Hand-over note after the visit to the laboratory rental firm

They want a benchtop syringe pump. It holds one syringe and pushes or draws its plunger at a set rate, mainly for microfluidic work. They would take 1,500 a year. Units go to a new laboratory every few weeks and come back scratched, dripped on and sometimes forced. Their workshop wants to change worn parts with ordinary hand tools, and anything loose gets lost. They want a middle-priced product.

What it must do:
- Take any syringe from 10 µL to 60 mL: barrels 6 to 30 mm across, barrel flanges 1 to 7 mm thick, thumb discs 1 to 4 mm thick. The 60 mL type has a bore of 26.6 mm.
- Travel 110 mm, at up to 150 mm/min, in steps no coarser than 0.2 µm.
- Push with 157 N on any of these syringes, and draw the largest one back against full suction.
- Let the user bring the drive up to a fresh syringe by hand within a few seconds.
- Stay put under pressure if the power fails.
- Notice a blocked line and raise an alarm.
- Have start, stop and direction controls that work with wet gloves.

Where it stands:
- On crowded benches and under hoods: at most 270 mm long, 220 mm deep and 140 mm high without a syringe.
- One person carries it in one hand with tubing in the other: at most 3.5 kg.
- Rooms up to 35 °C, running day and night, with drips from above: IP31.

What it connects to:
- Mains of 100 to 240 V through an IEC 60320 C14 inlet, rated at 25 W.
- USB-B, a 15-pin D-sub for remote control, and two RS-485 sockets of the six-pin IEEE 1394 pattern, so that their existing cables fit.

The designer's answer:

## What a 60 mL syringe asks

A 26.6 mm bore has an area of 556 mm². Emptying 60 mL takes 60,000 / 556 = 108 mm, so nearly all of the 110 mm travel is needed. The 157 N thrust makes 157 / 556 = 0.28 MPa, or 2.8 bar. Drawing back against a vacuum takes 0.1 × 556 = 56 N. With stopper friction I design for 75 N.

The widest barrel sets the worst tilt. It lies with its axis 32 mm above the feed screw, so the pusher sees 157 N × 32 mm = 5.0 N·m.

## Layout: where the force closes, and where the motor goes

| Choice | Taken | Rejected, and why |
|---|---|---|
| Thrust bearings | In the block that holds the barrel. The force closes inside that block and the screw is in tension when infusing. | At the far end: the screw is in compression and the base carries the thrust. |
| Motor | Under the deck, with a belt up to the screw | In line: about 54 mm for motor and coupling, less the 18 mm belt pocket, lengthens the deck by 36 mm, and the screw is driven directly, in steps that are too coarse. |
| Ratio | 16 to 32 teeth, lead 1 mm: 1 / (200 × 16 × 2) = 0.156 µm | Direct drive: 0.31 µm, too coarse |
| Moving by hand | A half nut that a button lifts off the screw | A closed nut and fast travel: 110 mm at 150 mm/min takes 44 s |
| Holding barrels | One 120° groove and a sprung clamp | Exchangeable saddles: a rental firm loses them |

The deck is 224 mm long: a 51 mm holder block, a 146 mm gap and a 27 mm end block. The gap takes the 20 mm pusher, the 110 mm travel and 16 mm for the brackets and a stop collar. Screw heads at one end and the housing's foot make it 240 mm.

## A 20 mm pusher under 5 N·m

Two 6 mm rods lie 30 mm either side of the screw and at its height, so the screw force adds no tilt. Each rod carries two flanged bronze bushes, 16 mm apart between centres. The tilt puts 5.02 / 0.016 / 2 = 157 N on each bush, or 157 / (6 × 4) = 6.5 MPa.

At a friction of 0.1 the four bushes drag with 63 N, so the screw must push about 220 N. A longer pusher would drag less but lengthen rods, screw and deck. I expect the motor to have the torque to spare, so I keep it short.

## Torque at the screw

- **Needed:** mean thread radius 3.5 mm, lead angle 2.6°, friction 0.15 (8.5°). 220 N × 3.5 mm × tan 11.1° = 0.15 N·m.
- **Motor:** a NEMA 17 stepper of 0.26 N·m at 1.3 A, run at 1.03 A to keep it cool. 0.26 × 1.03 / 1.3 × 2 = 0.41 N·m, or about 0.39 after belt losses.
- **At 150 rpm** I expect at least 0.27 N·m, still to be tested.
- **Bearings:** a slow stall could reach an estimated 630 N at a thread friction of 0.13 if the half nut stayed shut. A face-to-face pair of angular contact bearings takes 1 kN either way. A 60 mL syringe would get 630 × 157 / 220 = 450 N of it, or 8 bar, and could burst, so the controller limits the motor's current at each speed to little more than 157 N needs, or 75 N when drawing back, with the margin found by test. The half turn back that frees the button after a stall keeps the higher limit: it takes 220 N × 3.5 mm × tan 5.9° = 0.08 N·m, and 75 N only 0.15 × 75 / 157 = 0.07 N·m.

The screw locks itself at any friction above tan 2.6° = 0.045, so no brake is needed.

## Letting go of the screw

The half nut is a bronze slider across the pusher, threaded on one side. The button moves it 2.5 mm and the thread is 0.85 mm deep. A spring closes it with about 30 N against a stop, so the spring does not load the thread.

The flanks lean only 5°, less than the friction angle of 5.7° at 0.1, so a stalled screw does not open the nut. While the screw turns, friction acts round it instead, and at 220 N the flanks push the nut open with an estimated 16 N. A 19 N spring would let go at 220 × 19 / 16 = 261 N, which a blocked line can reach before the motor stalls. With 30 N the nut holds up to 220 × 30 / 16 = 413 N. Even at a thread friction of 0.13 that takes 413 N × 3.5 mm × tan 10.0° = 0.25 N·m, so a current limit a little above 0.15 N·m stalls the motor first, still to be tested. The price is a button that takes 36 N to press home. Pressed alone, 85 mm above the bench, that makes 36 N × 85 mm = 3.1 N·m and tips the pump, as its weight resists with no more than about 29 N × 77 mm = 2.2 N·m. So the thumb presses while the fingers hold the back of the pusher, a grip of 98 mm. Bevelled crests lead it into mesh. A one-sided nut pushes the screw sideways, so a bronze bush beside it backs the screw.

## One groove for 6 to 30 mm

The top of a barrel lies 1.08 diameters above the groove's apex: 6.5 mm for the thinnest and 32.3 mm for the widest. The clamp must therefore move 26 mm, and it has 30. Its spring presses with 5 to 14 N, so nobody can overtighten it on glass.

Slotted steel brackets with wing knobs hold the barrel flange and thumb disc. Their gaps open to 10.5 and 6 mm. Half a turn frees a bracket. After two turns a set screw in the block, which reaches into a waist in the knob's bolt, stops the knob, as one that unscrews completely gets lost.

## Pieces at 1,500 a year

| Piece | Material | Process | What it asks of the shape |
|---|---|---|---|
| Shell | PC-ABS V0 | Injection moulding | 2.5 mm wall, 1 to 1.5° draft outside |
| Bottom plate with rear panel | Galvanised steel, 1.5 mm | Laser and bend | One fold |
| Holder, end block, pusher, slide base | Aluminium 6061-T6 | Milling | Bores from few sides |
| Lead screw | Stainless 303 | Turning | Own thread form, so not a stock screw |
| Guide rods | Hardened shaft steel | Turning, grinding, hard chrome | Plain cylinders |
| Half nut, backing bush | Phosphor bronze | Turning | Half nut milled afterwards |
| Flange brackets | Stainless 304, 2 mm | Laser and bend | Reliefs at the bends |
| Motor bracket | Galvanised steel, 2 mm | Laser and bend | One fold |
| Wing knobs | PA6-GF30 | Moulded over waisted M4 bolts | Hollow wings |
| Keypad | Silicone | Rubber moulding | Thin web round the keys |
| Front and rear overlays | PET and PC film | Die cutting | Flat |

The shell's quantity pays for a mould. The blocks stay milled because their bores need machining anyway. The slide base lies under the deck and the blocks above it, with the shell clamped between them.

Bought: motor, belt, pulleys, bearings, bushes, seals, 24 V 25 W supply, 5-inch touch display, inlet with fuse and switch, sockets and feet.

## Drips, mains and wiring

Rims 2 mm high guard the screw and dowel holes in the deck and stand up into the blocks. A foam gasket and a lip seal close the belt's pocket. A sponge strip seals the top and upper corners of the rear panel, and bottom vents are 2 mm wide. Four rubber keys beside the screen serve wet gloves.

Live and neutral run to the supply in a sleeve held by two clips. Earth goes to a stud on the bottom plate first. No wire crosses a moving joint. A perforated disc on the motor shaft turns in an optical sensor. If the pulses stop while the motor is driven, it has stalled, on a blocked line or at a stop.

## Building and reaching it again

1. Fit backing bush, spring and half nut in the pusher, then the screw, gland and button.
2. Put seal, pulley and belt in the holder, then rods and collar. Slide the pusher and screw on. Add bearings, lock nut, retainer and end block.
3. Fit screen and keys in the shell, then screw the slide to its base through the deck. Hang the motor, pull its bracket with 30 N and lock it through the rear opening.
4. Build up the bottom plate, plug in the harnesses and close the housing.

To change the half nut, the workshop opens the housing, slips the belt off the motor, frees the clamp's post, unscrews the slide from its base and lifts it off the dowels. Only then can the end block come off the rods, and the pusher after it. The end block stows the collar's hexagon key, held by a magnet.

## Check against the brief

The model that follows still lacks the collar's hand screw and the sockets' pin order named in this table. Both must be added before release.

| Target | Verdict |
|---|---|
| Barrels 6 to 30 mm | Met: 4.7 to 32.7 mm |
| Flange 7 mm, disc 4 mm | Met: with 2 mm brackets they fill 15 of the last 16 mm. For the thinnest, of 1 mm, both gaps close to 0.6 mm |
| 110 mm travel | Met: 110 mm between collar and end block, and for tolerances the collar can move on by 16 − 15 = 1 mm even with the thickest flange and disc |
| Step of 0.2 µm | Met: 0.156 µm |
| 157 N, 150 mm/min | To be tested: 0.15 N·m needed, about 0.27 expected |
| Drawing back 60 mL | To be tested: about 100 MPa expected in the plunger bracket at 75 N |
| Moving by hand | To be tested: the nut clears the thread, but one hand must span 98 mm and squeeze with 36 N. If that fails, the other hand must steady the pump |
| Holding without power | Met: the greased thread's friction of 0.1 to 0.15 is at least twice the 0.045 at which it locks |
| Blockage alarm | To be tested: the half nut is expected to hold up to 0.25 N·m at the screw, and the current limit stalls the motor a little above 0.15 N·m |
| Wet gloves | To be tested |
| 270 × 220 × 140 mm | Met: 240 × 196 × 124 mm, switch and screw heads included |
| 3.5 kg, carried in one hand | Mass met: 2.95 kg. Carrying to be tested, as there is no handle: if the grip fails, a folding one must be added at one end, within the 270 − 240 = 30 mm left |
| IP31 | To be tested |
| 35 °C, continuous | To be tested: sensor about 72 °C expected in a 40 °C room, limit 85 °C. How long half nut and bushes last day and night must be worked out |
| 25 W | To be tested: the supply can give 25 W, and its own losses come on top, so the controller must cap the load to keep the inlet within 25 W |
| Mains inlet and sockets | Met in pattern: C14, USB-B, 15-pin D-sub and two six-pin IEEE 1394. The sockets' pin order isn't in the model yet and must be matched to the firm's cables |
| Ordinary hand tools | Missed in part: a new half nut means lifting out the whole slide; would the firm accept that? The button's gland and the bearing retainer have hexagons for a 16 mm open spanner, as pin holes would need pin spanners |
| Nothing loose to lose | Missed: the stowed key lifts out. The collar must be clamped by a captive hand screw instead; its room below the brackets and its grip at a stall are still to be worked out. The wing knobs are captive, and the D-sub stays open like the other sockets, as a dust cap would get lost |
| Middle price | Not costed: mould, pieces, bought parts and assembly must be priced before release |

Weak spots that stay open until the firm has answered on them:
- At 157 N of pull the plunger bracket's bends just reach yield. Thrust must not be set higher for withdrawing.
- The thread has 0.07 mm of play. Each reversal loses that, or 39 µL on a 60 mL syringe, which the controller must make up.
- A half nut that lands crest on crest engages only after up to half a turn, which must be run before dosing starts.
- There are no limit switches. At the ends of travel the pump relies on its stops and the stall alarm.
- Screw and rods lie open and need cleaning and grease between rentals.

design.py (build123d, millimetres) builds the pieces and their assembly, and ends with product, the parts list, where each made piece names the folder of its shop programs. Its other words: bodies: what moves as one, the first standing still; joins: how the copies of a body hold; joints: a tree, each at 0 in the pose drawn; after: joints that move first; stops: copies that meet at the end of a range; couples: gears, screws, belts and cables; springs: their two ends; order: each copy with the way it comes from, and how far; show: about six seconds of the product at work; along: threaded on before the wire is fixed; in_place: wound, tied or threaded where it sits; yearly: how many are made in a year; spec: the ratings, loads, sizes and flows of such a product; aside: pushed off its place meanwhile; drives: what moves each axis; tools: tool points with their payload; harnesses: wires and cables with their ends, holds and runs, cut to length. Part 1 of 4:

FILE: design.py
"""Laboratory syringe pump for one syringe of 10 uL to 60 mL.

x runs along the lead screw from the holder to the end block, y from the rear panel to the screen.
"""
import functools
import math

from build123d import *


def sin(degrees):
    return math.sin(math.radians(degrees))


def cos(degrees):
    return math.cos(math.radians(degrees))


def tan(degrees):
    return math.tan(math.radians(degrees))


def polar(centre, radius, degrees):
    return centre[0] + radius * cos(degrees), centre[1] + radius * sin(degrees)


def both_sides(x, y):
    return [(x, -y), (x, y)]


UP = (Align.CENTER, Align.CENTER, Align.MIN)
DOWN = (Align.CENTER, Align.CENTER, Align.MAX)
PITCH = {2: 0.4, 2.5: 0.45, 3: 0.5, 4: 0.7, 5: 0.8, 6: 1}  # ISO metric coarse threads
CLEAR = {2: 2.4, 2.5: 2.7, 3: 3.4, 4: 4.5}
BOARD_HOLE = 3.2  # for M3
LEAD_IN = 0.3
DRILL_ANGLE, STEEP_DRILL_ANGLE = 140, 118

# ---- Housing
FOOT_H, FOOT_D, FOOT_TIP_D, FOOT_SEAT, FOOT_HOLE, FOOT_BUSH_D, FOOT_SINK = 6, 12, 10, 2.2, 3.3, 6, 6.8
FOOT_X, FOOT_REAR_Y, FOOT_FRONT_Y = 105, -38, 116
HALF_L, REAR_Y, FRONT_Y = 120, -53, 137
REAR_R, FRONT_R, BOW_R = 15, 25, 930
WALL = 2.5
DRAFT, RIB_DRAFT = 1.5, 0.6
BOW_ANGLE = math.degrees(math.asin((HALF_L - FRONT_R) / (BOW_R - FRONT_R)))
REAR_CORNER = (HALF_L - REAR_R, REAR_Y + REAR_R)
FRONT_CORNER = (HALF_L - FRONT_R, FRONT_Y - BOW_R + (BOW_R - FRONT_R) * cos(BOW_ANGLE))
# Stations round one half of the shell: foot, facing, height of the crease, top of the shoulder, its crown
STATIONS = [
    (polar(REAR_CORNER, REAR_R, -90), -90, 59.5, (104, -42, 68.5), 1.5),
    (polar(REAR_CORNER, REAR_R, -45), -45, 59, (108, -40.5, 68.5), 1.5),
    (polar(REAR_CORNER, REAR_R, 0), 0, 57.5, (109.5, -36.5, 68.5), 1.5),
    ((HALF_L, 0), 0, 52, (108, 0, 68.5), 2),
    ((HALF_L, 30), 0, 46, (100, 29, 71), 4),
    ((HALF_L, 56), 0, 39, (92, 54, 73), 4.5),
    ((HALF_L, 82), 0, 31, (101, 78, 60), 3),
    (polar(FRONT_CORNER, FRONT_R, 0), 0, 23, (104, 104, 43), 2),
    (polar(FRONT_CORNER, FRONT_R, 42), 42, 17, (100, 122, 31.5), 1.5),
    (polar(FRONT_CORNER, FRONT_R, 90 - BOW_ANGLE), 90 - BOW_ANGLE, 14, (88, 128.5, 27), 1),
    ((0, FRONT_Y), 90, 12, (0, 132.5, 24.5), 0.7),
]
DECK_Z, DECK_L, DECK_W, DECK_R, PLINTH_H, PLINTH_DRAFT = 74, 224, 90, 8, 20, 1
GUTTER_Z, GUTTER_Y, GUTTER_R = 67, 46, 900
SLOPE = 32
PANEL = Plane(origin=(0, 93, 47.6), x_dir=(-1, 0, 0), z_dir=(0, sin(SLOPE), cos(SLOPE)))  # the front slope
FILM = 0.5
OVERLAY_HALF, OVERLAY_CORNER, OVERLAY_R = (103.5, 46), (99, 40), 14
PORT_HALF, PORT_TOP, PORT_R, PORT_GAP = 100, 54, 10, 0.5
PORT_Y = -51.3  # outside of the steel rear panel
REAR = Plane.XZ.offset(-PORT_Y)
PLATE_T, PLATE_GAP = 1.5, 0.6
STRIP_S, STRIP_GAP = 2, 1.4  # behind the overlay the panel's edge squeezes a sponge strip by 30%
FLOOR_Z = FOOT_H + PLATE_T
RIB_T, RIB_OUT = 1, 3.5
SIDE_RIBS_Y, FRONT_RIBS_X, PANEL_RIBS_X, PANEL_RIB_LAP = (-15, 60, 90), (-35, 35), (-88, -30, 28), 5
FOOT_BOSS_D, INSERT_D, INSERT_L, FOOT_BOSS_DEPTH = 8, 4, 5, 22.3
FRAME_BOSS_D, FRAME_PILOT, FRAME_PILOT_DEPTHS = 5.8, 2.3, (13.8, 13.8, 7.1, 7.1)
DECK_HOLE_D, RIM_WALL, RIM_H, RIM_ROOM = 5, 1.1, 2, 0.4  # rims that keep spills out of the holes under the blocks
VENT_W, VENT_L, VENT_PITCH, VENT_COUNT, VENT_FIELDS = 2, 30, 6, 8, [(-50, 6), (44, 110)]
RATING_AT, RATING_SIZE, RATING_T = (58.5, -34.5), (55, 26), 1

# ---- Slide
AXIS_Z, ROD_Y = 85, 30
AXIS_H = AXIS_Z - DECK_Z
ROD_D, ROD_PLAY, ROD_CHAMFER = 6, 0.04, 0.5
EDGE_R, END_CHAMFER = 4, 3
HOLDER_L, HOLDER_H = 51, 33
HOLDER_X = HOLDER_L - DECK_L / 2  # its inner face
VEE_DEPTH, VEE_ANGLE, VEE_CHAMFER = 7, 120, 2
VEE_HALF, VEE_Z = VEE_DEPTH * tan(VEE_ANGLE / 2), DECK_Z + HOLDER_H - VEE_DEPTH
SPARE_HOLES, SPARE_DEPTH = both_sides(-30, 37), 8
RECESS_L, RECESS_W, RECESS_DEPTH, RECESS_R = 27, 13, 2, 4
MOUTH_L, MOUTH_DEPTH = 4.8, 1  # a step in each recess for the bracket's bend
HOLDER_KNOB_X, HOLDER_KNOB_H, KNOB_THREAD = -7.5, 21.5, 15
SCREW_HOLE_D = 10
HOLDER_ROD_DEPTH = 10
POCKET_X, POCKET_L, POCKET_W, POCKET_R, POCKET_DEPTH = -17, 18, 30, 4.5, 23.5
GASKET_W, GASKET_T, GASKET_SEAT, GASKET_ROOM = 3.5, 1.5, 1, 0.5
HOLDER_SCREWS, HOLDER_DOWELS = both_sides(-20, 26) + both_sides(-43, 26), both_sides(-32, 33)
SPRUE_AT, SPRUE_D = (-7, 26), 5  # the stub of the shell's sprue lies under the holder
BLOCK_THREAD, DOWEL_D, DOWEL_L, DOWEL_DEPTH = 12, 4, 18, 12
# The m6 dowels are 0.012 to 0.032 tight in the base, and shut in by the floors of its seats, through which a punch drives them out
DOWEL_SEAT_D, DOWEL_SEAT, DOWEL_SUNK, PUNCH_HOLE_D = 3.98, 5.8, 5.5, 2.5
END_L, END_H = 27, 20
END_X = DECK_L / 2 - END_L  # its inner face
END_ROD_DEPTH, END_SEAT_DEPTH, END_RELIEF_DEPTH = 22, 5.3, 7
END_SCREWS, END_DOWELS = both_sides(19.5, 19), both_sides(6, 19)
STOW_H, STOW_W, STOW_DEPTH, STOW_X, MAGNET_X = 5, 4.3, 4, 12.5, 23  # stows the collar's hexagon key, ISO 2936 size 2.5, 58.5 long
KEY_HOLE_D, KEY_HOLE_DEPTH, MAGNET_D, MAGNET_T, MAGNET_SEAT_D = 4.2, 58, 4, 2, 4.1
ROD_L = END_X + END_ROD_DEPTH - HOLDER_X + HOLDER_ROD_DEPTH - 1
ROD_THREAD = 9
END_HEAD_D, END_HEAD_L, END_SHANK_L = 10, 8, 12
BASE_L, BASE_W, BASE_T, BASE_R = 218, 82, 7, 5
BASE_Z = DECK_Z - WALL - BASE_T
BLOCK_SCREWS = [(HOLDER_X + x, y) for x, y in HOLDER_SCREWS] + [(END_X + x, y) for x, y in END_SCREWS]
BLOCK_DOWELS = [(HOLDER_X + x, y) for x, y in HOLDER_DOWELS] + [(END_X + x, y) for x, y in END_DOWELS]
REAR_FEET = [(-FOOT_X, FOOT_REAR_Y), (FOOT_X, FOOT_REAR_Y)]
FRONT_FEET = [(-FOOT_X, FOOT_FRONT_Y), (FOOT_X, FOOT_FRONT_Y)]
SIDE_PILLAR, MIDDLE_PILLAR = (-FOOT_X, -FOOT_REAR_Y), (40, -10)
PILLARS = [*REAR_FEET, SIDE_PILLAR, MIDDLE_PILLAR]
PILLAR_AF, PILLAR_L, PILLAR_STUD, PILLAR_RELIEF, PILLAR_THREAD = 7, BASE_Z - FLOOR_Z, 6, 1, 8
SCALE_W, SCALE_T = 89, 0.5
SCALE_L = END_X - HOLDER_X - 0.4
TICK_START, TICK_COUNT, TICK_Y, TICK_LENGTHS, TICK_W, TICK_DEPTH = 1, 141, 30.5, (4.5, 6, 7.5), 0.2, 0.3

# ---- Lead screw and its bearings
SCREW_D, LEAD, NECK_D = 8, 1, 6
THREAD_DEPTH, THREAD_ANGLE, THREAD_ROOT, ROOT_ROOM = 0.85, 10, 0.45, 0.1
# Bevels lead the half nut into mesh and leave 0.53 of bearing flank; the screw's lands run in the backing bush
CREST_ANGLE, CREST_LAND, CREST_PLAY = 90, 0.2, 0.1
CREST_D = SCREW_D - CREST_PLAY
THREAD_FROM, THREAD_TO = -54, 82
BEARING_BORE, BEARING_D, BEARING_W, BEARING_INNER_D, BEARING_SEAL_D = 6, 15, 5, 8.9, 9.3  # 696-2RS at the floating end
# A matched pair of 706 A angular contact bearings, face to face, takes 1 kN either way. Their preload is ground in:
# lock nut and retainer clamp ring on ring, and none of their force passes through the balls
THRUST_D, THRUST_W, THRUST_INNER_D, THRUST_CAGE_BORE, THRUST_OUTER_BORE, THRUST_ABUTMENT_D = 17, 6, 9.8, 10.2, 13.4, 14.5
SEAT_X, NECK_FROM = -89, -63  # the pair's shoulder in the holder, and the end of the seal's land
SPACER_BORE, SPACER_D, SPACER_L = 6.1, 9, 3  # between the screw's shoulder and the pair; the pulley stops on it
SHOULDER_X = SEAT_X + SPACER_L
SHOULDER_D, SHOULDER_TAPER = 7, 1.4  # a cone of 20 degrees opens the seal's lip
FIXED_BEARINGS_X = (SEAT_X - THRUST_W, SEAT_X - 2 * THRUST_W)
LOCK_NUT_X = FIXED_BEARINGS_X[1]
LOCK_THREAD_L, RELIEF_W = 9.5, 1.5
SCREW_FROM = LOCK_NUT_X - 8
SCREW_TO = END_X + END_SEAT_DEPTH
FLOAT_X = SCREW_TO - BEARING_W
FLOAT_PLAY = 0.03  # the far journal slides in its bearing
FLOAT_SEAT_D = BEARING_D - 0.015  # N7
FLAT_L, FLAT_DEPTH, FLAT_R = 4, 0.5, 4  # for the pulley's set screw; it runs out in arcs that the seal's lip rides over
ABUTMENT_D = 12.5
SEAL_D, SEAL_W, SEAL_X = 12, 3, POCKET_X + POCKET_L / 2 + 1  # keeps what runs along the screw out of the belt's pocket
RETAINER_D, RETAINER_PITCH, RETAINER_L, RETAINER_THREAD_L = 19, 1, 10.9, 6.5
RETAINER_NOSE_D, RETAINER_BORE, RETAINER_FLOOR = 16.6, 14, 2.2
RETAINER_TAP, RETAINER_CORE = 8, 10  # depths in the holder
SPANNER_AF, SPANNER_L = 16, 5  # one open spanner fits the retainer and the button's gland
STROKE = 110

# ---- Pusher and nut release
PUSHER_L, PUSHER_W, PUSHER_BELOW, PUSHER_ABOVE = 20, 85, 9, 39
PUSHER_KNOB_H = 25
WITHDRAW_LEFT = END_X - PUSHER_L / 2
INFUSE_LEFT = STROKE - WITHDRAW_LEFT
PUSHER_HOLE_D = 9
BUSH_FLANGE_D, BUSH_SINK_D = 10, 10.3
BUSH_D, BUSH_L, BUSH_FLANGE_T = 8, 4, 1  # each bush stops on its sunk flange
# A bush beside the half nut takes its side force off the screw: 28 N at the rated thrust, 65 N at the hardest stall.
# It is single and short, so the pusher can tilt under load without binding on the screw
BACKING_D, BACKING_GRIP, BACKING_L, BACKING_FLANGE_D, BACKING_SINK_D, BACKING_SEAT = 10, 0.04, 3.8, 12, 12.3, 3.5
NUT_D, NUT_PLAY, NUT_BACK, NUT_FRONT, NUT_STUD_L = 12, 0.05, 10, 37.5, 6.5
NUT_BORE_END, NUT_WAIST_FROM, NUT_WAIST_D = 22.5, 25, 10.5  # the waist passes 0.75 clear of the front bushes
NUT_ROOT_D = CREST_D + 2 * ROOT_ROOM
NUT_CORE_D = NUT_ROOT_D - 2 * THREAD_DEPTH
RELEASE = 2.5
NUT_RELIEF_D, NUT_RELIEF_FROM, ROD_SLOT_W = 8.6, 1.6, 6.6
# A dog-point screw, DIN 922 M4 x 3 x 3, keys the half nut: it is tightened on its head, with its point clear of the slot's floor
KEEPER_D, KEEPER_L, KEEPER_HEAD_D, KEEPER_HEAD_H, KEEPER_SLOT_W, DOG_D, DOG_L = 4, 3, 5.5, 2.4, 0.6, 2.8, 3
KEEPER_Y, KEEPER_TAP, DOG_SLOT_W, DOG_FLOOR, DOG_SPARE = 16, 6, 2.9, 3.6, 0.3
# 30 N closed and 36 N with the button pressed home
NUT_SPRING = {"wire": 1, "outer": 10.5, "active_coils": 5, "free_length": 25, "fitted_length": NUT_BORE_END - NUT_BACK}
GLAND_D, GLAND_L, GLAND_BORE = 18, 6.5, 9
GLAND_THREAD_D, GLAND_PITCH, GLAND_TAP = 14, 1, 5.5
GLAND_SPIGOT_L = PUSHER_W / 2 - NUT_FRONT  # the closed half nut stops on its end, which keeps the spring's force off the thread
BUTTON_D, BUTTON_L, BUTTON_STEM_D, BUTTON_THREAD = 12, 4, 8.6, 8
BUTTON_STEM_L = PUSHER_W / 2 + GLAND_L + RELEASE - NUT_FRONT
LABEL_SIDE, LABEL_AT, LABEL_T = 16, (0.5, 2.5), 0.25
COLLAR_D, COLLAR_L, COLLAR_SLIT, COLLAR_SCREW_R, COLLAR_SEAT, COLLAR_SINK_D = 20, 7.5, 1, 6, 2.5, 5.8
COLLAR_X = -PUSHER_L / 2 - INFUSE_LEFT - COLLAR_L

# ---- Syringe, 10 mL with an eccentric Luer tip
BARREL_D, BARREL_BORE, BARREL_L, FLANGE_T, TIP_DROP, TIP_L = 17, 15, 78.5, 1.5, 3, 10
FLANGE_HALF_H, FLANGE_HALF_W, FLANGE_TIP_HALF = 16.5, 11, 5.5
THUMB_D, PLUNGER_L, PLUNGER_RIB, PLUNGER_RIB_T, STOPPER_L = 18, 80, 14.6, 1.2, 8
HUB_D, HUB_L, CANNULA_D, CANNULA_L, CAP_L = 6.4, 17, 0.8, 38, 53
SYRINGE_Z = VEE_Z + BARREL_D / 2 / sin(VEE_ANGLE / 2)
HUB_X = HOLDER_X + FLANGE_T - BARREL_L - 4

# ---- Barrel clamp
POST_AT = (-15, -38)
POST_X, POST_Y = HOLDER_X + POST_AT[0], POST_AT[1]
POST_D, POST_PLAY = 6, 0.05
SPRING_BORE_D, SPRING_BORE_DEPTH, SPRING_WAY_D, POST_STUD_L, POST_RELIEF = 8, 10, 8.5, 9, 1.1
POST_WASHER = (4.3, 10, 0.8)  # BS 4320 form C, M4
CLAMP_W, CLAMP_BACK, CLAMP_REACH, CLAMP_T, CLAMP_R, CLAMP_HOLE_D, NOSE_W, NOSE_H = 24, 6, 47, 3, 4, 4.1, 6, 2
CLAMP_Z = SYRINGE_Z + BARREL_D / 2 + NOSE_H
CLAMP_LIFT = 17  # takes a barrel of 32
POST_Z = BASE_Z - CLAMP_LIFT
POST_L = CLAMP_Z - POST_Z
# 5 N on the thinnest barrel and 14 N at full lift, where 19 N would tip the pump
CLAMP_SPRING = {"wire": 0.65, "outer": 7.7, "active_coils": 17, "free_length": 65, "fitted_length": DECK_Z + SPRING_BORE_DEPTH - POST_Z}
KNOB_D, KNOB_L, KNOB_NECK_D, KNOB_NECK_L, KNOB_TAP = 20, 7.5, 13, 3.5, 7

# ---- Flange brackets and wing knobs
BRACKET_T, BRACKET_PLAY, BRACKET_SHUT, BRACKET_OPEN = 2, 0.15, 0.6, 6
TAB_W, TAB_R, BEND_RELIEF = 12.5, 3, 2
BARREL_TAB_L, BARREL_OPEN, BARREL_EAR = 24, 10.5, 43
PLUNGER_TAB_L, PLUNGER_LOW = 20.5, 6.5
COLLAR_ARC_R, SCREW_ROOM = 10.6, 0.6
# The plunger's notch follows the holder's groove and stands proud of it by less than a barrel's wall, so every plunger clears it
# at any angle while its thumb disc is caught. The flanks run into a round that passes the ribs of the widest syringe
NOTCH_PROUD, NOTCH_D, NOTCH_R, NOTCH_LIP_R = 0.8, 29.4, 2.5, 1
BARREL_NOTCH_R = 9
WING_SPAN, WING_HUB_D, WING_ROOT, WING_TIP, WING_H, WING_NECK_D, WING_NECK_L = 24, 11.6, 4.8, 2.5, 10, 9, 2.2
WING_DISH_D, WING_DISH = 9.4, 0.6
WING_BOLT_Z, WING_BOLT_L, WING_CORE_X, WING_CORE, WING_CORE_DEPTH = 3.5, 20, 7.9, (4.8, 2.6), 5.8
# A set screw in the block reaches into the waist of each knob's bolt and stops it after two turns
WAIST_D, WAIST_FROM, WAIST_TO, KNOB_STOP_OUT = 2.6, 5.5, 12.7, 1.4
HOLDER_STOP_Y, PUSHER_STOP_Y = (width / 2 - RECESS_DEPTH - 4 for width in (DECK_W, PUSHER_W))
WING_TURNS = (27, 0, -48, -65)

# ---- Motor, belt and stall sensor
MOTOR_S, MOTOR_L, MOTOR_HOLES, MOTOR_PILOT, MOTOR_CORNER, MOTOR_CAPS = 42.3, 34, 31, 22, 4.5, (8, 9)  # NEMA 17
SHAFT_D, SHAFT_L, SHAFT_FLAT_L, MOTOR_THREAD = 5, 24, 15, 4.5
BELT_PITCH, BELT_W, BELT_TEETH, BELT_BACK, BELT_LAND, TOOTH_H = 2, 6, 72, 0.38, 0.254, 0.7  # GT2
MOTOR_TEETH, SCREW_TEETH = 16, 32
MOTOR_R, SCREW_R = (teeth * BELT_PITCH / (2 * math.pi) for teeth in (MOTOR_TEETH, SCREW_TEETH))
BELT_FREE = BELT_PITCH * (BELT_TEETH - (MOTOR_TEETH + SCREW_TEETH) / 2)
CENTRES = (BELT_FREE + math.sqrt(BELT_FREE**2 - 8 * (SCREW_R - MOTOR_R) ** 2)) / 4
PULLEY_W, PULLEY_FLANGE_T, SET_SCREW_L = 9, 1, 4
BELT_X = SHOULDER_X + PULLEY_W / 2
MOTOR_X, MOTOR_Z = BELT_X - PULLEY_W / 2 + SHAFT_L, AXIS_Z - CENTRES
MOTOR_PULLEY = {"teeth": MOTOR_TEETH, "bore": SHAFT_D, "hub": 13, "hub_l": 6, "flange": 13, "screw": 3}
SCREW_PULLEY = {"teeth": SCREW_TEETH, "bore": SCREW_D, "hub": 16, "hub_l": 7, "flange": 23, "screw": 4}
MOTOR_HUB_X, SCREW_HUB_X = (BELT_X + PULLEY_W / 2 + pulley["hub_l"] for pulley in (MOTOR_PULLEY, SCREW_PULLEY))
FLAT_X = SCREW_HUB_X - SCREW_PULLEY["hub_l"] / 2
MOTOR_SCREWS = [(a * MOTOR_HOLES / 2, b * MOTOR_HOLES / 2) for a in (-1, 1) for b in (-1, 1)]
MOUNT_T, MOUNT_W, MOUNT_FOOT_L, MOUNT_ABOVE, MOUNT_BELOW, MOUNT_REAR, MOUNT_FRONT = 2, 33, 18, 22, 22, 22, 29
MOUNT_FOOT_H = MOUNT_ABOVE - MOUNT_W / 2
SLACK, TENSION = 4, 1.5  # the bracket slides on its hanger: up to take the belt over the pulley's flange, down to tension it
HANGER_L, HANGER_T, HANGER_H, HANGER_CHAMFER, HANGER_SEAT, HANGER_PLAY = 28, 8, 35, 1.5, 1, 0.1
HANGER_AT, HANGER_HOLES = (MOTOR_X + HANGER_L / 2, -26), (-8.5, 8.5)
HANGER_Z = BASE_Z + HANGER_SEAT - HANGER_H
HANGER_SCREWS = [(HANGER_AT[0] + x, HANGER_AT[1]) for x in HANGER_HOLES]
MOUNT_SCREWS_Z = (36, 49)  # they face the shell's rear opening
DISC_D, DISC_T, DISC_HUB_D, DISC_L, DISC_HOLE_D, DISC_HOLE_R, DISC_HOLES = 34, 1, 13, 6, 2, 14, 20
DISC_X, DISC_SET_Z = MOTOR_HUB_X + 0.2, 3.5
SENSOR_SCREWS, SENSOR_EAR_T, SENSOR_H, SENSOR_GAP, SENSOR_MOUTH = both_sides(23, 8), 2.5, 12.6, 4.6, 31
MOTOR_MOUTH, MOTOR_SOCKET_Z = MOTOR_S / 2 + 6, MOTOR_CAPS[1] / 2 - MOTOR_L

# ---- Rear panel
BOARD_T, STANDOFF_D, STANDOFF_L = 1.6, 4.2, 11
BOARD_Z = FOOT_H + STANDOFF_L
PORTS_Z = BOARD_Z + BOARD_T
INSIDE_Y = PORT_Y + PLATE_T
USB_X, USB_W, USB_H, USB_L, USB_OUT = -64, 12, 11, 16.2, 1  # USB type B
DSUB_X, DSUB_H, DSUB_POSTS, DSUB_SHELL, DSUB_OUT = -34.3, 6.3, 33.3, (24.6, 7.9), 6  # DA-15
DSUB_CUT = (27.7, 11.4)  # DA-15 cut-out for rear mounting, 28.8 at its widest: the plug's shell passes it
POST_THREAD_D, POST_THREAD_PITCH, JACK_L, JACK_AF, JACK_STUD_L = 2.85, 0.635, 4.8, 4.75, 5.5  # 4-40 UNC
BUS_X, BUS_W, BUS_H, BUS_L, BUS_OUT = (-2.8, 9.5), 8, 13, 19, 1.3  # IEEE 1394 six-pin shells
LAN_AT, LAN_SIZE = (25.8, 25.3), (17, 14.5)
OPTION_AT, OPTION_D, SPARE_PORT_AT, SPARE_PORT_D = (USB_X, 44), 12.5, (DSUB_X, 44), 6.5
KNOCK_OUT_WEB = 1
OVERLAY_SLIT = 0.5  # as wide as the film is thick
ANGLE_X, ANGLE_Z = (-86.4, 40.6), 30
ANGLE_W, ANGLE_T, ANGLE_FOOT, ANGLE_H, ANGLE_HOLE = 8, 2.5, 13, 15.5, 8.5
SUNK_D = {2.5: 4.7, 3: 5.5}  # ISO 7046
PORT_BOARD = [(-92, -49.3), (45.5, -49.3), (45.5, -24), (32, -24), (32, -4), (-24, -4), (-24, -24), (-92, -24)]
PORT_STANDOFF = (26, -10)
PORT_ANGLE_HOLE, PORT_STANDOFF_HOLE, JACK_HOLE = 3.2, 3.7, 3.5  # wide, for the scatter of the panel's bend
USB_LEGS, DSUB_LEGS, BUS_LEGS = (-42, 12, 2.3), (-40.3, DSUB_POSTS, 3.2), (-43, 6, 1.6)  # y, spacing and hole of the shells' legs
INLET_AT, INLET_SIZE, INLET_T, INLET_CUT, INLET_DEPTH = (71.3, 33.5), (51.5, 31), 3, (47.5, 27.5), 24  # IEC 60320 C14
INLET_TABS, INLET_TAB_L = {"PE": (-17, 7), "N": (8, 7), "L": (17, 7)}, 8
C14_X, FUSE_X, ROCKER_X, ROCKER_TILT = -13.5, 0.3, 14, 9
CAUTION_AT, CAUTION_SIZE = (-33.5, 42.5), (38.5, 22)

# ---- Supply, earth and main board
SUPPLY_AT, SUPPLY_SIZE, SUPPLY_HOLES, SUPPLY_STEP = (84, 30.5), (78, 51, 28), 55, 14
SUPPLY_THREAD, SUPPLY_WASHER_T = 2, 0.8  # a screw that went deeper could touch live parts
TERMINAL_PITCH, TERMINAL_MIDDLE, TERMINAL_H = 7.62, -3.5, 15
SUPPLY_SCREWS = [(SUPPLY_AT[0], SUPPLY_AT[1] + side * SUPPLY_HOLES / 2) for side in (-1, 1)]
EARTH_AT, EARTH_STUD_L, LUG_T, NUT_M4_H, WASHER_T = (50, 3), 18, 0.8, 3.2, 0.9
CLIP_D, CLIP_T, CLIP_REACH = 6, 1.2, 11
CLIP_SCREW_AT, CLIP_STUD_AT = (40, 50), (72, 103)
CLIPS = [(CLIP_SCREW_AT, 0), (CLIP_STUD_AT, -90)]  # on the mains wires: the fixing, and the way to the loop
MAIN_AT, MAIN_SIZE = (-26, 66), (100, 56)
SOUNDER_AT = (12, 16)
MAIN_HOLES = both_sides(-45, 23) + both_sides(45, 23)
BOARD_STANDOFFS = [(MAIN_AT[0] + x, MAIN_AT[1] + y) for x, y in MAIN_HOLES] + [PORT_STANDOFF]

# ---- Screen and keys, on the front slope
SCREEN_V, SCREEN_SIZE = -1.3, (108, 65)
GLASS_SIZE, GLASS_T = (121, 76), 5
SCREEN_SCREWS = [(u, SCREEN_V + v) for u in (-54, 54) for v in (-24, 24)]
SCREEN_SOCKET = (30, 8)
KEY_U, KEY_W, KEY_R, KEY_PROUD = 72.5, 15, 5, 0.6
KEY_FIELDS = [(16.5, 28.4), (-8.2, 15), (-26.3, 15)]  # middle and length: reverse and forward, stop, run
KEY_SPLIT = 1.2
KEY_HALF = (KEY_FIELDS[0][1] + KEY_SPLIT) / 4
SWITCHES_V = [KEY_FIELDS[0][0] + KEY_HALF, KEY_FIELDS[0][0] - KEY_HALF, KEY_FIELDS[1][0], KEY_FIELDS[2][0]]
MAT_V, MAT_SIZE, MAT_RIM, MAT_WEB, SWITCH_H, SWITCH_GAP = -1.5, (19.6, 71.5), 1.3, 0.5, 1.5, 0.4
BEAD_W, BEAD_H = 0.8, 0.6  # the shell squeezes rim and bead by a sixth
KEY_OPENING = (16, 67.5)
# Ribs down the slope keep the shell flat on both sides of the bead: their middle and their depth
KEY_RIBS, KEY_RIB_T, KEY_RIB_ROOT, KEY_RIB_TIP = [(61.8, 10.5), (83.3, 5.2), (95.2, 10.5)], 1.4, (-44, 44), (-36, 32)
LAMP_AT, LAMP_D = (89, -27), 3
PIPE_D, PIPE_L, PIPE_HEAD_D, PIPE_HEAD_H = 2.8, 4, 3.8, 0.4
BOARD_DEPTH = FILM + GLASS_T
MAT_T = BOARD_DEPTH - WALL
KEY_BOARD_U = (62.7, 94)
KEY_SCREWS, KEY_RESTS, KEY_SOCKET = [(88.5, 20), (88.5, -16)], [(66.5, 20), (66.5, -22)], (76, 0)
FRAME_T, FRAME_STANDOFF_L, FRAME_HALF, FRAME_TOP, FRAME_LOW = 1.5, 6, 79, 31, -40.5
FRAME_DEPTH = BOARD_DEPTH + BOARD_T + FRAME_STANDOFF_L
FRAME_SCREW_U, FRAME_SCREW_OUT, FRAME_FEET = 72, (6, 5), (11, 8.5)
FRAME_WINDOW, KEY_WINDOW = (88, 40), (11, 22)

# Folds: where the bend starts, the way it runs out, its width, its angle, the sheet (inside radius one thickness)
PLATE_FOLD = ((0, PORT_Y + 2 * PLATE_T), -90, 2 * (PORT_HALF - STRIP_GAP), 90, PLATE_T)
MOUNT_FOLD = ((HANGER_AT[1] - HANGER_T / 2 + MOUNT_T, MOUNT_FOOT_H), 180, MOUNT_W, 90, MOUNT_T)
ANGLE_FOLD = ((0, 2 * ANGLE_T), -90, ANGLE_W, 90, ANGLE_T)
FRAME_FOLDS = [((0, FRAME_TOP), 90, 2 * FRAME_HALF, -SLOPE, FRAME_T), ((0, FRAME_LOW), -90, 2 * FRAME_HALF, SLOPE, FRAME_T)]
BARREL_BEND = DECK_W / 2 - RECESS_DEPTH + BRACKET_PLAY - BRACKET_T
PLUNGER_BEND = PUSHER_W / 2 - RECESS_DEPTH + BRACKET_PLAY - BRACKET_T
BARREL_FOLDS = [((side * BARREL_BEND, 0), 90 - 90 * side, TAB_W, 90, BRACKET_T) for side in (-1, 1)]
PLUNGER_FOLDS = [((side * PLUNGER_BEND, 0), 90 - 90 * side, TAB_W, 90, BRACKET_T) for side in (-1, 1)]


# ======== Features that several pieces share
def facing(at, way, x_dir=None):
    """A place whose z points along way."""
    return Location(Plane(origin=at, x_dir=x_dir, z_dir=way))


def turned(*profile):
    """The half section of a round piece, from (radius, z) corners."""
    with BuildSketch(Plane.XZ) as section:
        Polygon(*profile, align=None)
    return section.sketch


def drill_point(d, angle=DRILL_ANGLE):
    return d / 2 / tan(angle / 2)


def funnel_hole(d, depth):
    """A drilled hole from z = 0 down, whose cone leads into the next, narrower seat."""
    with BuildPart() as hole:
        revolve(turned((0, 0), (d / 2, 0), (d / 2, -depth), (0, -depth - drill_point(d, STEEP_DRILL_ANGLE))), Axis.Z)
    return hole.part


def blind_hole(d, depth, point=True):
    """A drilled or reamed hole with its lead-in, from z = 0 down."""
    r = d / 2
    with BuildPart() as hole:
        revolve(turned((0, 0), (r + LEAD_IN, 0), (r, -LEAD_IN), (r, -depth), (0, -depth - point * drill_point(d))), Axis.Z)
    return hole.part


def tapped_hole(d, depth):
    """A blind thread, drilled two pitches deeper, from z = 0 down."""
    core, floor = d - PITCH[d], depth + 2 * PITCH[d]
    with BuildPart() as hole:
        add(blind_hole(d, depth, point=False))
        revolve(turned((0, 0), (core / 2, 0), (core / 2, -floor), (0, -floor - drill_point(core))), Axis.Z)
    return hole.part


def fold_start(fold):
    return Location((*fold[0], 0), (0, 0, fold[1]))


def fold_axis_height(fold):
    return 2 * fold[4] if fold[3] > 0 else -fold[4]


def fold_end(fold):
    """Where the flange's own outline lies, x running on from the bend."""
    height = fold_axis_height(fold)
    return fold_start(fold) * Pos(0, 0, height) * Rot(0, -fold[3], 0) * Pos(0, 0, -height)


def flange(fold, outline):
    """A bend and the flange beyond it."""
    _, _, width, angle, t = fold
    with BuildPart() as bent:
        with BuildSketch(Plane(fold_start(fold) * Location(Plane.YZ))):
            Rectangle(width, t, align=(Align.CENTER, Align.MIN))
        revolve(axis=Axis((0, 0, fold_axis_height(fold)), (0, -angle, 0)).located(fold_start(fold)), revolution_arc=abs(angle))
        with BuildSketch(Plane(fold_end(fold))):
            add(outline)
        extrude(amount=t)
    return bent.part


def cut_sheet(outline, t):
    with BuildPart() as sheet:
        extrude(outline, amount=t, dir=(0, 0, 1))
    return sheet.part


FRAME_PLACE = Location(PANEL.offset(-FRAME_DEPTH))
FRAME_SCREWS = [FRAME_PLACE * fold_end(fold) * Pos(out, side * FRAME_SCREW_U, 0) for fold, out in zip(FRAME_FOLDS, FRAME_SCREW_OUT) for side in (-1, 1)]


# ======== Housing
def station_points(station, inset):
    """Foot, crease, crown and top of the shoulder at one station, and a point above the roof."""
    foot, angle, crease, top, crown = station
    out, top = Vector(cos(angle), sin(angle), 0), Vector(top)

    def on_wall(z, depth):
        return Vector(*foot, z) - out * ((z - FOOT_H) * tan(DRAFT) + depth)

    chord = top - on_wall(crease, 0)
    normal = (out * chord.Z - Vector(0, 0, chord.dot(out))).normalized()
    end = top - normal * inset * 1.1
    return [on_wall(FOOT_H - bool(inset), inset), on_wall(crease - inset / 6, inset),
            top - chord / 2 + normal * (crown - inset), end, Vector(end.X, end.Y, DECK_Z + PLINTH_H)]


def shell_ring(points):
    """A smooth closed line through one point of each station, and their mirror images."""
    def other(p):
        return Vector(-p.X, p.Y, p.Z)

    def way(k):
        angle = STATIONS[k][1]
        fall = (points[k + 1].Z - points[k - 1].Z) / (points[k + 1].Y - points[k - 1].Y) if k else 0
        return Vector(-sin(angle), cos(angle), fall * cos(angle)).normalized()

    bow = len(STATIONS) - 2
    spans = ((0, 2), (2, bow - 2), (bow - 2, bow))
    right = [Edge.make_spline(list(points[a:b + 1]), [way(a), way(b)]) for a, b in spans]
    left = [Edge.make_spline([other(p) for p in points[a:b + 1]][::-1], [-other(way(b)), -other(way(a))]) for a, b in spans[::-1]]
    front = Edge.make_spline([points[bow], points[-1], other(points[bow])], [way(bow), -other(way(bow))])
    return Wire([Edge.make_line(other(points[0]), points[0]), *right, front, *left])


@functools.cache
def shell_body(inset):
    """The shell's outside as one solid, or with an inset the room inside it."""
    rings = [shell_ring(points) for points in zip(*(station_points(s, inset) for s in STATIONS))]
    bands = [face for band in (rings[:2], rings[1:4], rings[3:]) for face in Shell.make_loft(band).faces()]
    gutter_axis = Axis((0, GUTTER_Y + GUTTER_R, 0), (0, 0, 1))
    y, z = GUTTER_Y + inset * tan(22.5), GUTTER_Z - inset
    with BuildPart() as body:
        add(Solid(Shell([Face(rings[0]), *bands, Face(rings[-1])])).fix())
        split(bisect_by=PANEL.offset(-inset), keep=Keep.BOTTOM)
        with BuildSketch(Plane.YZ):  # the gutter behind the screen's bowed upper edge
            Polygon((REAR_Y - 20, z), (y, z), (y + 40, z + 40), (REAR_Y - 20, z + 40), align=None)
        add(revolve(axis=gutter_axis, revolution_arc=20, mode=Mode.PRIVATE).rotate(gutter_axis, -10), mode=Mode.SUBTRACT)
        with BuildSketch(Plane.XY.offset(DECK_Z - inset)):  # plinth
            RectangleRounded(DECK_L - 2 * inset, DECK_W - 2 * inset, DECK_R - inset)
        extrude(amount=-PLINTH_H, taper=-PLINTH_DRAFT)
    return body.part


def overlay_outline(grow=0):
    (half_u, half_v), (u, v) = [(a + grow, b + grow) for a, b in (OVERLAY_HALF, OVERLAY_CORNER)]
    with BuildSketch() as outline:
        with BuildLine():
            for s in (-1, 1):
                ThreePointArc((s * u, -s * v), (s * half_u, 0), (s * u, s * v))
                ThreePointArc((s * u, s * v), (0, s * half_v), (-s * u, s * v))
        make_face()
        fillet(outline.vertices(), OVERLAY_R + grow)
    return outline.sketch


DECK_HOLES = [(BLOCK_SCREWS + BLOCK_DOWELS, DECK_HOLE_D), ([(POST_X, POST_Y)], SPRING_WAY_D)]


def deck_rims():
    """They stand up into the blocks, and so does the sprue's stub"""
    with BuildPart() as rims:
        for places, d in DECK_HOLES:
            with Locations(*[(x, y, DECK_Z) for x, y in places]):
                Cone(d / 2 + RIM_WALL, d / 2 + RIM_WALL - RIM_H * tan(DRAFT), RIM_H, align=UP)
        with Locations((HOLDER_X + SPRUE_AT[0], SPRUE_AT[1], DECK_Z)):
            Cone(SPRUE_D / 2, SPRUE_D / 2 - RIM_H * tan(DRAFT), RIM_H, align=UP)
    return rims.part


def rim_recess(d):
    """Diameter and depth of a block's counterbore over the rim of a hole in the deck."""
    return d + 2 * (RIM_WALL + RIM_ROOM), RIM_H + RIM_ROOM


def shell_windows():
    """What is open or sunk from above: the overlay's recess, screen, keys, lamp and the deck's holes."""
    lean = WALL * tan(SLOPE)  # upright walls in the slope
    with BuildPart() as windows:
        with BuildSketch(PANEL.offset(-FILM)):
            add(overlay_outline(0.4))
        extrude(amount=2 * WALL, dir=(0, 0, 1))
        with BuildSketch(PANEL):
            with Locations((0, SCREEN_V + lean / 2)):
                RectangleRounded(GLASS_SIZE[0] + 1, GLASS_SIZE[1] + 1 + lean, 0.8)
            with Locations((KEY_U, MAT_V + lean / 2)):
                RectangleRounded(*KEY_OPENING, KEY_R)
            with Locations((LAMP_AT[0], LAMP_AT[1] + lean / 2)):
                SlotCenterToCenter(lean, LAMP_D + 1, rotation=90)
        extrude(amount=WALL + 1, dir=(0, 0, 1), both=True)
        with BuildSketch(Plane.XY.offset(DECK_Z - WALL)):
            with Locations((HOLDER_X + POCKET_X, 0)):
                RectangleRounded(POCKET_L, POCKET_W, POCKET_R)
            for places, d in DECK_HOLES:
                with Locations(*places):
                    Circle(d / 2)
        extrude(amount=2 * WALL)
    return windows.part


def rear_outline(half, low, top, lean=0, r=PORT_R):
    with BuildSketch() as outline:
        Polygon((-half - lean, low), (half + lean, low), (half, top), (-half, top), align=None)
        fillet(outline.vertices().group_by(Axis.Y)[-1], r)
    return outline.sketch


def notch_outline():
    return rear_outline(PORT_HALF, 0, PORT_TOP, PORT_TOP * tan(RIB_DRAFT))


def shell_notch():
    """The opening that the rear panel fills."""
    with BuildPart() as notch:
        with BuildSketch(REAR):
            add(notch_outline())
        extrude(amount=WALL + 0.5, both=True)
    return notch.part


def make_panel_seal():
    """It lines the top and both corners of the rear opening"""
    with BuildPart() as strip:
        with BuildSketch():
            add(notch_outline())
            add(rear_outline(PORT_HALF - STRIP_S, 0, PORT_TOP - STRIP_S, r=PORT_R - STRIP_S), mode=Mode.SUBTRACT)
            Rectangle(2 * HALF_L, 2 * (PORT_TOP - PORT_R), mode=Mode.SUBTRACT)
        extrude(amount=STRIP_S)
    return strip.part


@functools.cache
def shell_fittings():
    """Bosses, the ribs that the bottom plate seats on, and those that back the rear panel and the keys"""
    with BuildPart() as fittings:
        with BuildSketch(Plane.XY.offset(FLOOR_Z)):
            with Locations(*[(side * (HALF_L - WALL), y) for side in (-1, 1) for y in SIDE_RIBS_Y]):
                Rectangle(2 * RIB_OUT, RIB_T)
            with Locations(*[(x, FRONT_Y - WALL) for x in FRONT_RIBS_X]):
                Rectangle(RIB_T, 2 * RIB_OUT)
            with Locations(*[(math.copysign(HALF_L - WALL, x), y) for x, y in FRONT_FEET]):
                Rectangle(2 * (HALF_L - WALL - FOOT_X) - FOOT_BOSS_D + 2, RIB_T)
        extrude(amount=GUTTER_Z - FLOOR_Z - 4, taper=-RIB_DRAFT)
        with BuildSketch(Plane.XY.offset(PORT_TOP - PANEL_RIB_LAP)):
            with Locations(*[(x, INSIDE_Y + PORT_GAP) for x in PANEL_RIBS_X]):
                Rectangle(RIB_T + 0.3, RIB_OUT, align=(Align.CENTER, Align.MIN))
        extrude(amount=GUTTER_Z - PORT_TOP + PANEL_RIB_LAP, taper=-RIB_DRAFT)
        for u, tip in KEY_RIBS:
            for depth, (low, high) in ((FILM, KEY_RIB_ROOT), (tip, KEY_RIB_TIP)):
                with BuildSketch(PANEL.offset(-depth)):
                    with Locations((u, (low + high) / 2)):
                        Rectangle(KEY_RIB_T - 2 * depth / cos(SLOPE) * tan(RIB_DRAFT), high - low)
            loft(ruled=True)
        bosses = [(Vector(x, y, FLOOR_Z), FOOT_BOSS_D) for x, y in FRONT_FEET]
        bosses += [(place.position + (0, 0, FRAME_T), FRAME_BOSS_D) for place in FRAME_SCREWS]
        for at, d in bosses:
            with Locations(at):
                Cone(d / 2, d / 2 + 30 * tan(RIB_DRAFT), 30, align=UP)
        add(shell_body(WALL / 2), mode=Mode.INTERSECT)
    return fittings.part


def shell_cores():
    """The holes in the bosses"""
    with BuildPart() as cores:
        with Locations(*[(x, y, FLOOR_Z) for x, y in FRONT_FEET]):
            Cylinder(INSERT_D / 2, INSERT_L + 1, align=UP)
            Cone(INSERT_D / 2 - 0.1, INSERT_D / 2 - 0.4, FOOT_BOSS_DEPTH, align=UP)
        for place, depth in zip(FRAME_SCREWS, FRAME_PILOT_DEPTHS):
            with Locations(place.position + (0, 0, FRAME_T)):
                Cone(FRAME_PILOT / 2, FRAME_PILOT / 2 - depth * tan(RIB_DRAFT), depth, align=UP)
    return cores.part


def make_shell():
    with BuildPart() as shell:
        add(shell_body(0))
        add(shell_body(WALL), mode=Mode.SUBTRACT)
        add(shell_notch(), mode=Mode.SUBTRACT)
        add(shell_fittings())
        add(deck_rims())
        add(shell_cores(), mode=Mode.SUBTRACT)
        add(shell_windows(), mode=Mode.SUBTRACT)
    return shell.part


def d_shape(w, h, r):
    """The outline of a D-sub shell, wide side up."""
    with BuildSketch() as outline:
        lean = h / 2 * tan(10)
        Polygon((-w / 2 + lean, -h / 2), (w / 2 - lean, -h / 2), (w / 2 + lean, h / 2), (-w / 2 - lean, h / 2), align=None)
        fillet(outline.vertices(), r)
    return outline.sketch


def keyed_shape(w, h, key, r=0.6):
    """A rectangle with its two lower corners cut off."""
    with BuildSketch() as outline:
        Rectangle(w, h)
        chamfer(outline.vertices().group_by(Axis.Y)[0], key)
        fillet(outline.vertices(), r)
    return outline.sketch


JACK_POSTS = [(DSUB_X + side * DSUB_POSTS / 2, PORTS_Z + DSUB_H) for side in (-1, 1)]


def port_openings():
    """The sockets' openings, common to the rear panel and its overlay."""
    with BuildSketch() as openings:
        with Locations((USB_X, PORTS_Z + USB_H / 2)):
            RectangleRounded(USB_W + 0.7, USB_H + 0.7, 0.6)
        with Locations((DSUB_X, PORTS_Z + DSUB_H)):
            add(d_shape(*DSUB_CUT, 2.5))
        with Locations(*[(x, PORTS_Z + BUS_H / 2) for x in BUS_X]):
            add(keyed_shape(BUS_W + 0.7, BUS_H + 0.7, 2.4))
        with Locations(INLET_AT):
            RectangleRounded(*INLET_CUT, 1.5)
    return openings.sketch


def knock_out_slits(slit):
    """Round the blanks of the network port and the option port, which hang on four webs each."""
    with BuildSketch() as slits:
        with Locations(LAN_AT):
            Rectangle(*LAN_SIZE)
            Rectangle(*[size - 2 * slit for size in LAN_SIZE], mode=Mode.SUBTRACT)
        with Locations(OPTION_AT):
            Circle(OPTION_D / 2)
            Circle(OPTION_D / 2 - slit, mode=Mode.SUBTRACT)
        with Locations(LAN_AT, OPTION_AT):
            for turn in (0, 90):
                Rectangle(2 * OPTION_D, KNOCK_OUT_WEB, rotation=turn, mode=Mode.SUBTRACT)
    return slits.sketch


def bottom_outline():
    inset = WALL + PLATE_GAP
    rear_r, front_r, edge = REAR_R - inset, FRONT_R - inset, PLATE_FOLD[0][1]
    first = math.degrees(math.asin((edge - REAR_CORNER[1]) / rear_r))
    start, bow = polar(REAR_CORNER, rear_r, first), polar(FRONT_CORNER, front_r, 90 - BOW_ANGLE)
    with BuildSketch() as outline:
        with BuildLine():
            CenterArc(REAR_CORNER, rear_r, first, -first)
            Line(polar(REAR_CORNER, rear_r, 0), polar(FRONT_CORNER, front_r, 0))
            CenterArc(FRONT_CORNER, front_r, 0, 90 - BOW_ANGLE)
            mirror(about=Plane.YZ)
            ThreePointArc(bow, (0, FRONT_Y - inset), (-bow[0], bow[1]))
            Line(start, (-start[0], start[1]))
        make_face()
        for places, d in ((PILLARS + FRONT_FEET + SUPPLY_SCREWS, CLEAR[3]), (BOARD_STANDOFFS, STANDOFF_D),
                          ([EARTH_AT, CLIP_STUD_AT], 4), ([CLIP_SCREW_AT], CLEAR[4])):
            with Locations(*places):
                Circle(d / 2, mode=Mode.SUBTRACT)
        with Locations(*VENT_FIELDS, Vector(MAIN_AT) + SOUNDER_AT), GridLocations(VENT_PITCH, 0, VENT_COUNT, 1):
            SlotOverall(VENT_L, VENT_W, rotation=90, mode=Mode.SUBTRACT)
    return outline.sketch

def rear_panel_outline():
    low = FOOT_H + 2 * PLATE_T
    with BuildSketch() as outline:
        add(rear_outline(PORT_HALF - STRIP_GAP, low, PORT_TOP - STRIP_GAP, r=PORT_R - STRIP_GAP))
        add(port_openings(), mode=Mode.SUBTRACT)
        with Locations(*JACK_POSTS):
            Circle(JACK_HOLE / 2, mode=Mode.SUBTRACT)
        add(knock_out_slits(PLATE_T), mode=Mode.SUBTRACT)
        with Locations(SPARE_PORT_AT):  # the overlay covers it
            Circle(SPARE_PORT_D / 2, mode=Mode.SUBTRACT)
    return (Pos(-low, 0) * Rot(0, 0, -90) * mirror(outline.sketch, Plane.YZ, mode=Mode.PRIVATE))


SUNK_HOLES = [*[((x, PORT_Y, ANGLE_Z - FOOT_H), (0, -1, 0), 2.5) for x in ANGLE_X], ((*SIDE_PILLAR, 0), (0, 0, -1), 3)]  # place, facing, thread


def make_bottom_plate():
    floor, panel = bottom_outline(), rear_panel_outline()
    with BuildPart() as plate:
        extrude(floor, amount=PLATE_T, dir=(0, 0, 1))
        add(flange(PLATE_FOLD, panel))
        for at, out, d in SUNK_HOLES:
            with Locations(facing(at, out)):
                CounterSinkHole(CLEAR[d] / 2, SUNK_D[d] / 2, 2 * PLATE_T, counter_sink_angle=90)
    return plate.part


def rear_overlay_outline():
    with BuildSketch() as outline:
        add(rear_outline(PORT_HALF - PORT_GAP, FOOT_H + PORT_GAP, PORT_TOP - PORT_GAP))
        add(port_openings(), mode=Mode.SUBTRACT)
        add(knock_out_slits(OVERLAY_SLIT), mode=Mode.SUBTRACT)
        with Locations((DSUB_X, PORTS_Z + DSUB_H)):
            SlotCenterToCenter(DSUB_POSTS, 6, mode=Mode.SUBTRACT)
        with Locations(INLET_AT):  # lets the inlet's snaps pass
            RectangleRounded(INLET_SIZE[0] - 1.2, INLET_SIZE[1] - 1.2, 2, mode=Mode.SUBTRACT)
    return outline.sketch


def make_rear_overlay():
    return cut_sheet(rear_overlay_outline(), FILM)


def key_outlines(grow=0):
    with BuildSketch() as keys:
        for v, length in KEY_FIELDS:
            with Locations((KEY_U, v)):
                RectangleRounded(KEY_W + 2 * grow, length + 2 * grow, KEY_R + grow)
    return keys.sketch


def front_overlay_outline():
    with BuildSketch() as outline:
        add(overlay_outline())
        with Locations((0, SCREEN_V)):
            RectangleRounded(*SCREEN_SIZE, 0.8, mode=Mode.SUBTRACT)
        add(key_outlines(0.3), mode=Mode.SUBTRACT)
        with Locations(LAMP_AT):
            Circle(LAMP_D / 2, mode=Mode.SUBTRACT)
    return outline.sketch


def make_front_overlay():
    return cut_sheet(front_overlay_outline(), FILM)


def rounded_outline(size, r):
    with BuildSketch() as outline:
        RectangleRounded(*size, r)
    return outline.sketch


def caution_outline():
    return rounded_outline(CAUTION_SIZE, 1)


def make_caution_label():
    return cut_sheet(caution_outline(), LABEL_T)


def rating_outline():
    return rounded_outline(RATING_SIZE, 2)


def make_rating_plate():
    return cut_sheet(rating_outline(), RATING_T)


def warning_outline():
    with BuildSketch() as outline:
        RegularPolygon(LABEL_SIDE / 2 / cos(30), 3, rotation=-90)
        fillet(outline.vertices(), 0.6)
    return outline.sketch


def make_warning_label():
    return cut_sheet(warning_outline(), LABEL_T)


def gasket_outline():
    with BuildSketch() as outline:
        RectangleRounded(POCKET_L + 2 * GASKET_W, POCKET_W + 2 * GASKET_W, POCKET_R + GASKET_W)
        RectangleRounded(POCKET_L, POCKET_W, POCKET_R, mode=Mode.SUBTRACT)
    return outline.sketch


def make_deck_gasket():
    return cut_sheet(gasket_outline(), GASKET_T)


def scale_ticks():
    """Place and length of each millimetre's tick."""
    return [(TICK_START + k - SCALE_L / 2, TICK_LENGTHS[(k % 5 == 0) + (k % 10 == 0)]) for k in range(TICK_COUNT)]


def scale_outline():
    return rounded_outline((SCALE_L, SCALE_W), 1)


def make_travel_scale():
    with BuildPart() as strip:
        extrude(scale_outline(), amount=SCALE_T)
        with BuildSketch(Plane.XY.offset(SCALE_T)):
            for length in TICK_LENGTHS:
                with Locations(*[(x, TICK_Y) for x, tick in scale_ticks() if tick == length]):
                    Rectangle(TICK_W, length, align=(Align.CENTER, Align.MIN))
        extrude(amount=-TICK_DEPTH, mode=Mode.SUBTRACT)
    return strip.part


def stud_profile(d, start, length, relief, pitch=None):
    """A threaded stud with a relief at its shoulder, from z = start up."""
    root = d / 2 - 0.7 * (pitch or PITCH[d])
    return [(root, start), (root, start + relief), (d / 2, start + relief), (d / 2, start + length - 0.5), (d / 2 - 0.5, start + length), (0, start + length)]


def make_pillar():
    with BuildPart() as pillar:
        with BuildSketch():
            RegularPolygon(PILLAR_AF / 2, 6, major_radius=False)
        extrude(amount=PILLAR_L)
        revolve(turned((0, PILLAR_L), *stud_profile(3, PILLAR_L, PILLAR_STUD, PILLAR_RELIEF)), Axis.Z)
        with Locations(Rot(180, 0, 0)):
            add(tapped_hole(3, PILLAR_THREAD), mode=Mode.SUBTRACT)
    return pillar.part


# ======== Slide
def spring_notch():
    """The way for the clamp's spring, open at the rear; the post's washer stops under its edge."""
    with BuildSketch() as notch:
        SlotCenterPoint((POST_X, -BASE_W / 2), (POST_X, POST_Y), SPRING_WAY_D)
    return notch.sketch


def hanger_seat():
    """A shallow slot that keeps the motor's hanger in line with the screw."""
    with BuildSketch() as seat:
        with Locations(HANGER_AT):
            SlotCenterToCenter(HANGER_L, HANGER_T + HANGER_PLAY)
    return seat.sketch


def make_slide_base():
    with BuildPart() as base:
        extrude(rounded_outline((BASE_L, BASE_W), BASE_R), amount=BASE_T)
        with BuildSketch():  # the belt's window
            with Locations((HOLDER_X + POCKET_X, 0)):
                RectangleRounded(POCKET_L, POCKET_W, POCKET_R)
            add(spring_notch())
        extrude(amount=BASE_T, mode=Mode.SUBTRACT)
        extrude(hanger_seat(), amount=HANGER_SEAT, dir=(0, 0, 1), mode=Mode.SUBTRACT)
        for places, d in ((BLOCK_SCREWS, CLEAR[4]), (HANGER_SCREWS, 4), (PILLARS, 3)):
            with Locations(*[facing((x, y, 0), (0, 0, -1)) for x, y in places]):
                add(blind_hole(d, BASE_T + 1), mode=Mode.SUBTRACT)
        with Locations(*[(x, y, BASE_T) for x, y in BLOCK_DOWELS]):
            add(blind_hole(DOWEL_SEAT_D, DOWEL_SEAT, point=False), mode=Mode.SUBTRACT)
            Hole(PUNCH_HOLE_D / 2)
    return base.part


def block_footprint(length, way):
    with BuildSketch() as footprint:
        with Locations((way * length / 2, 0)):
            Rectangle(length, DECK_W)
        fillet(footprint.vertices().group_by(Axis((0, 0, 0), (way, 0, 0)))[-1], DECK_R)
    return footprint.sketch


def fixed_block(length, height, way, screws, dowels):
    """A block on one end of the plinth, from its inner face at x = 0 along way."""
    recess_d, recess = rim_recess(DECK_HOLE_D)
    with BuildPart() as block:
        with BuildSketch(Plane.YZ) as section:
            Rectangle(DECK_W, height, align=(Align.CENTER, Align.MIN))
            fillet(section.vertices().group_by(Axis.Y)[-1], EDGE_R)
        extrude(amount=way * length)
        extrude(block_footprint(length, way), amount=height, mode=Mode.INTERSECT)
        with BuildSketch(Plane.XZ):
            with Locations((way * length, height)):
                RegularPolygon(END_CHAMFER, 4)
        extrude(amount=DECK_W, both=True, mode=Mode.SUBTRACT)
        for places, hole in ((screws, tapped_hole(4, BLOCK_THREAD - recess)), (dowels, blind_hole(DOWEL_D, DOWEL_DEPTH - recess))):
            with Locations(*[facing((x, y, recess), (0, 0, -1)) for x, y in places]):
                Cylinder(recess_d / 2, recess, align=UP, mode=Mode.SUBTRACT)
                add(hole, mode=Mode.SUBTRACT)
    return block.part


def vee(apex, height):
    half = height * tan(VEE_ANGLE / 2)
    with BuildSketch() as section:
        Polygon((0, apex), (half, apex + height), (-half, apex + height), align=None)
    return section.sketch


def recess_outline(length, way):
    """A recess for a bracket's tab, open at x = 0 and running along way."""
    with BuildSketch() as outline:
        with Locations((way * (length / 2 - RECESS_R), 0)):
            RectangleRounded(length + 2 * RECESS_R, RECESS_W, RECESS_R)
    return outline.sketch
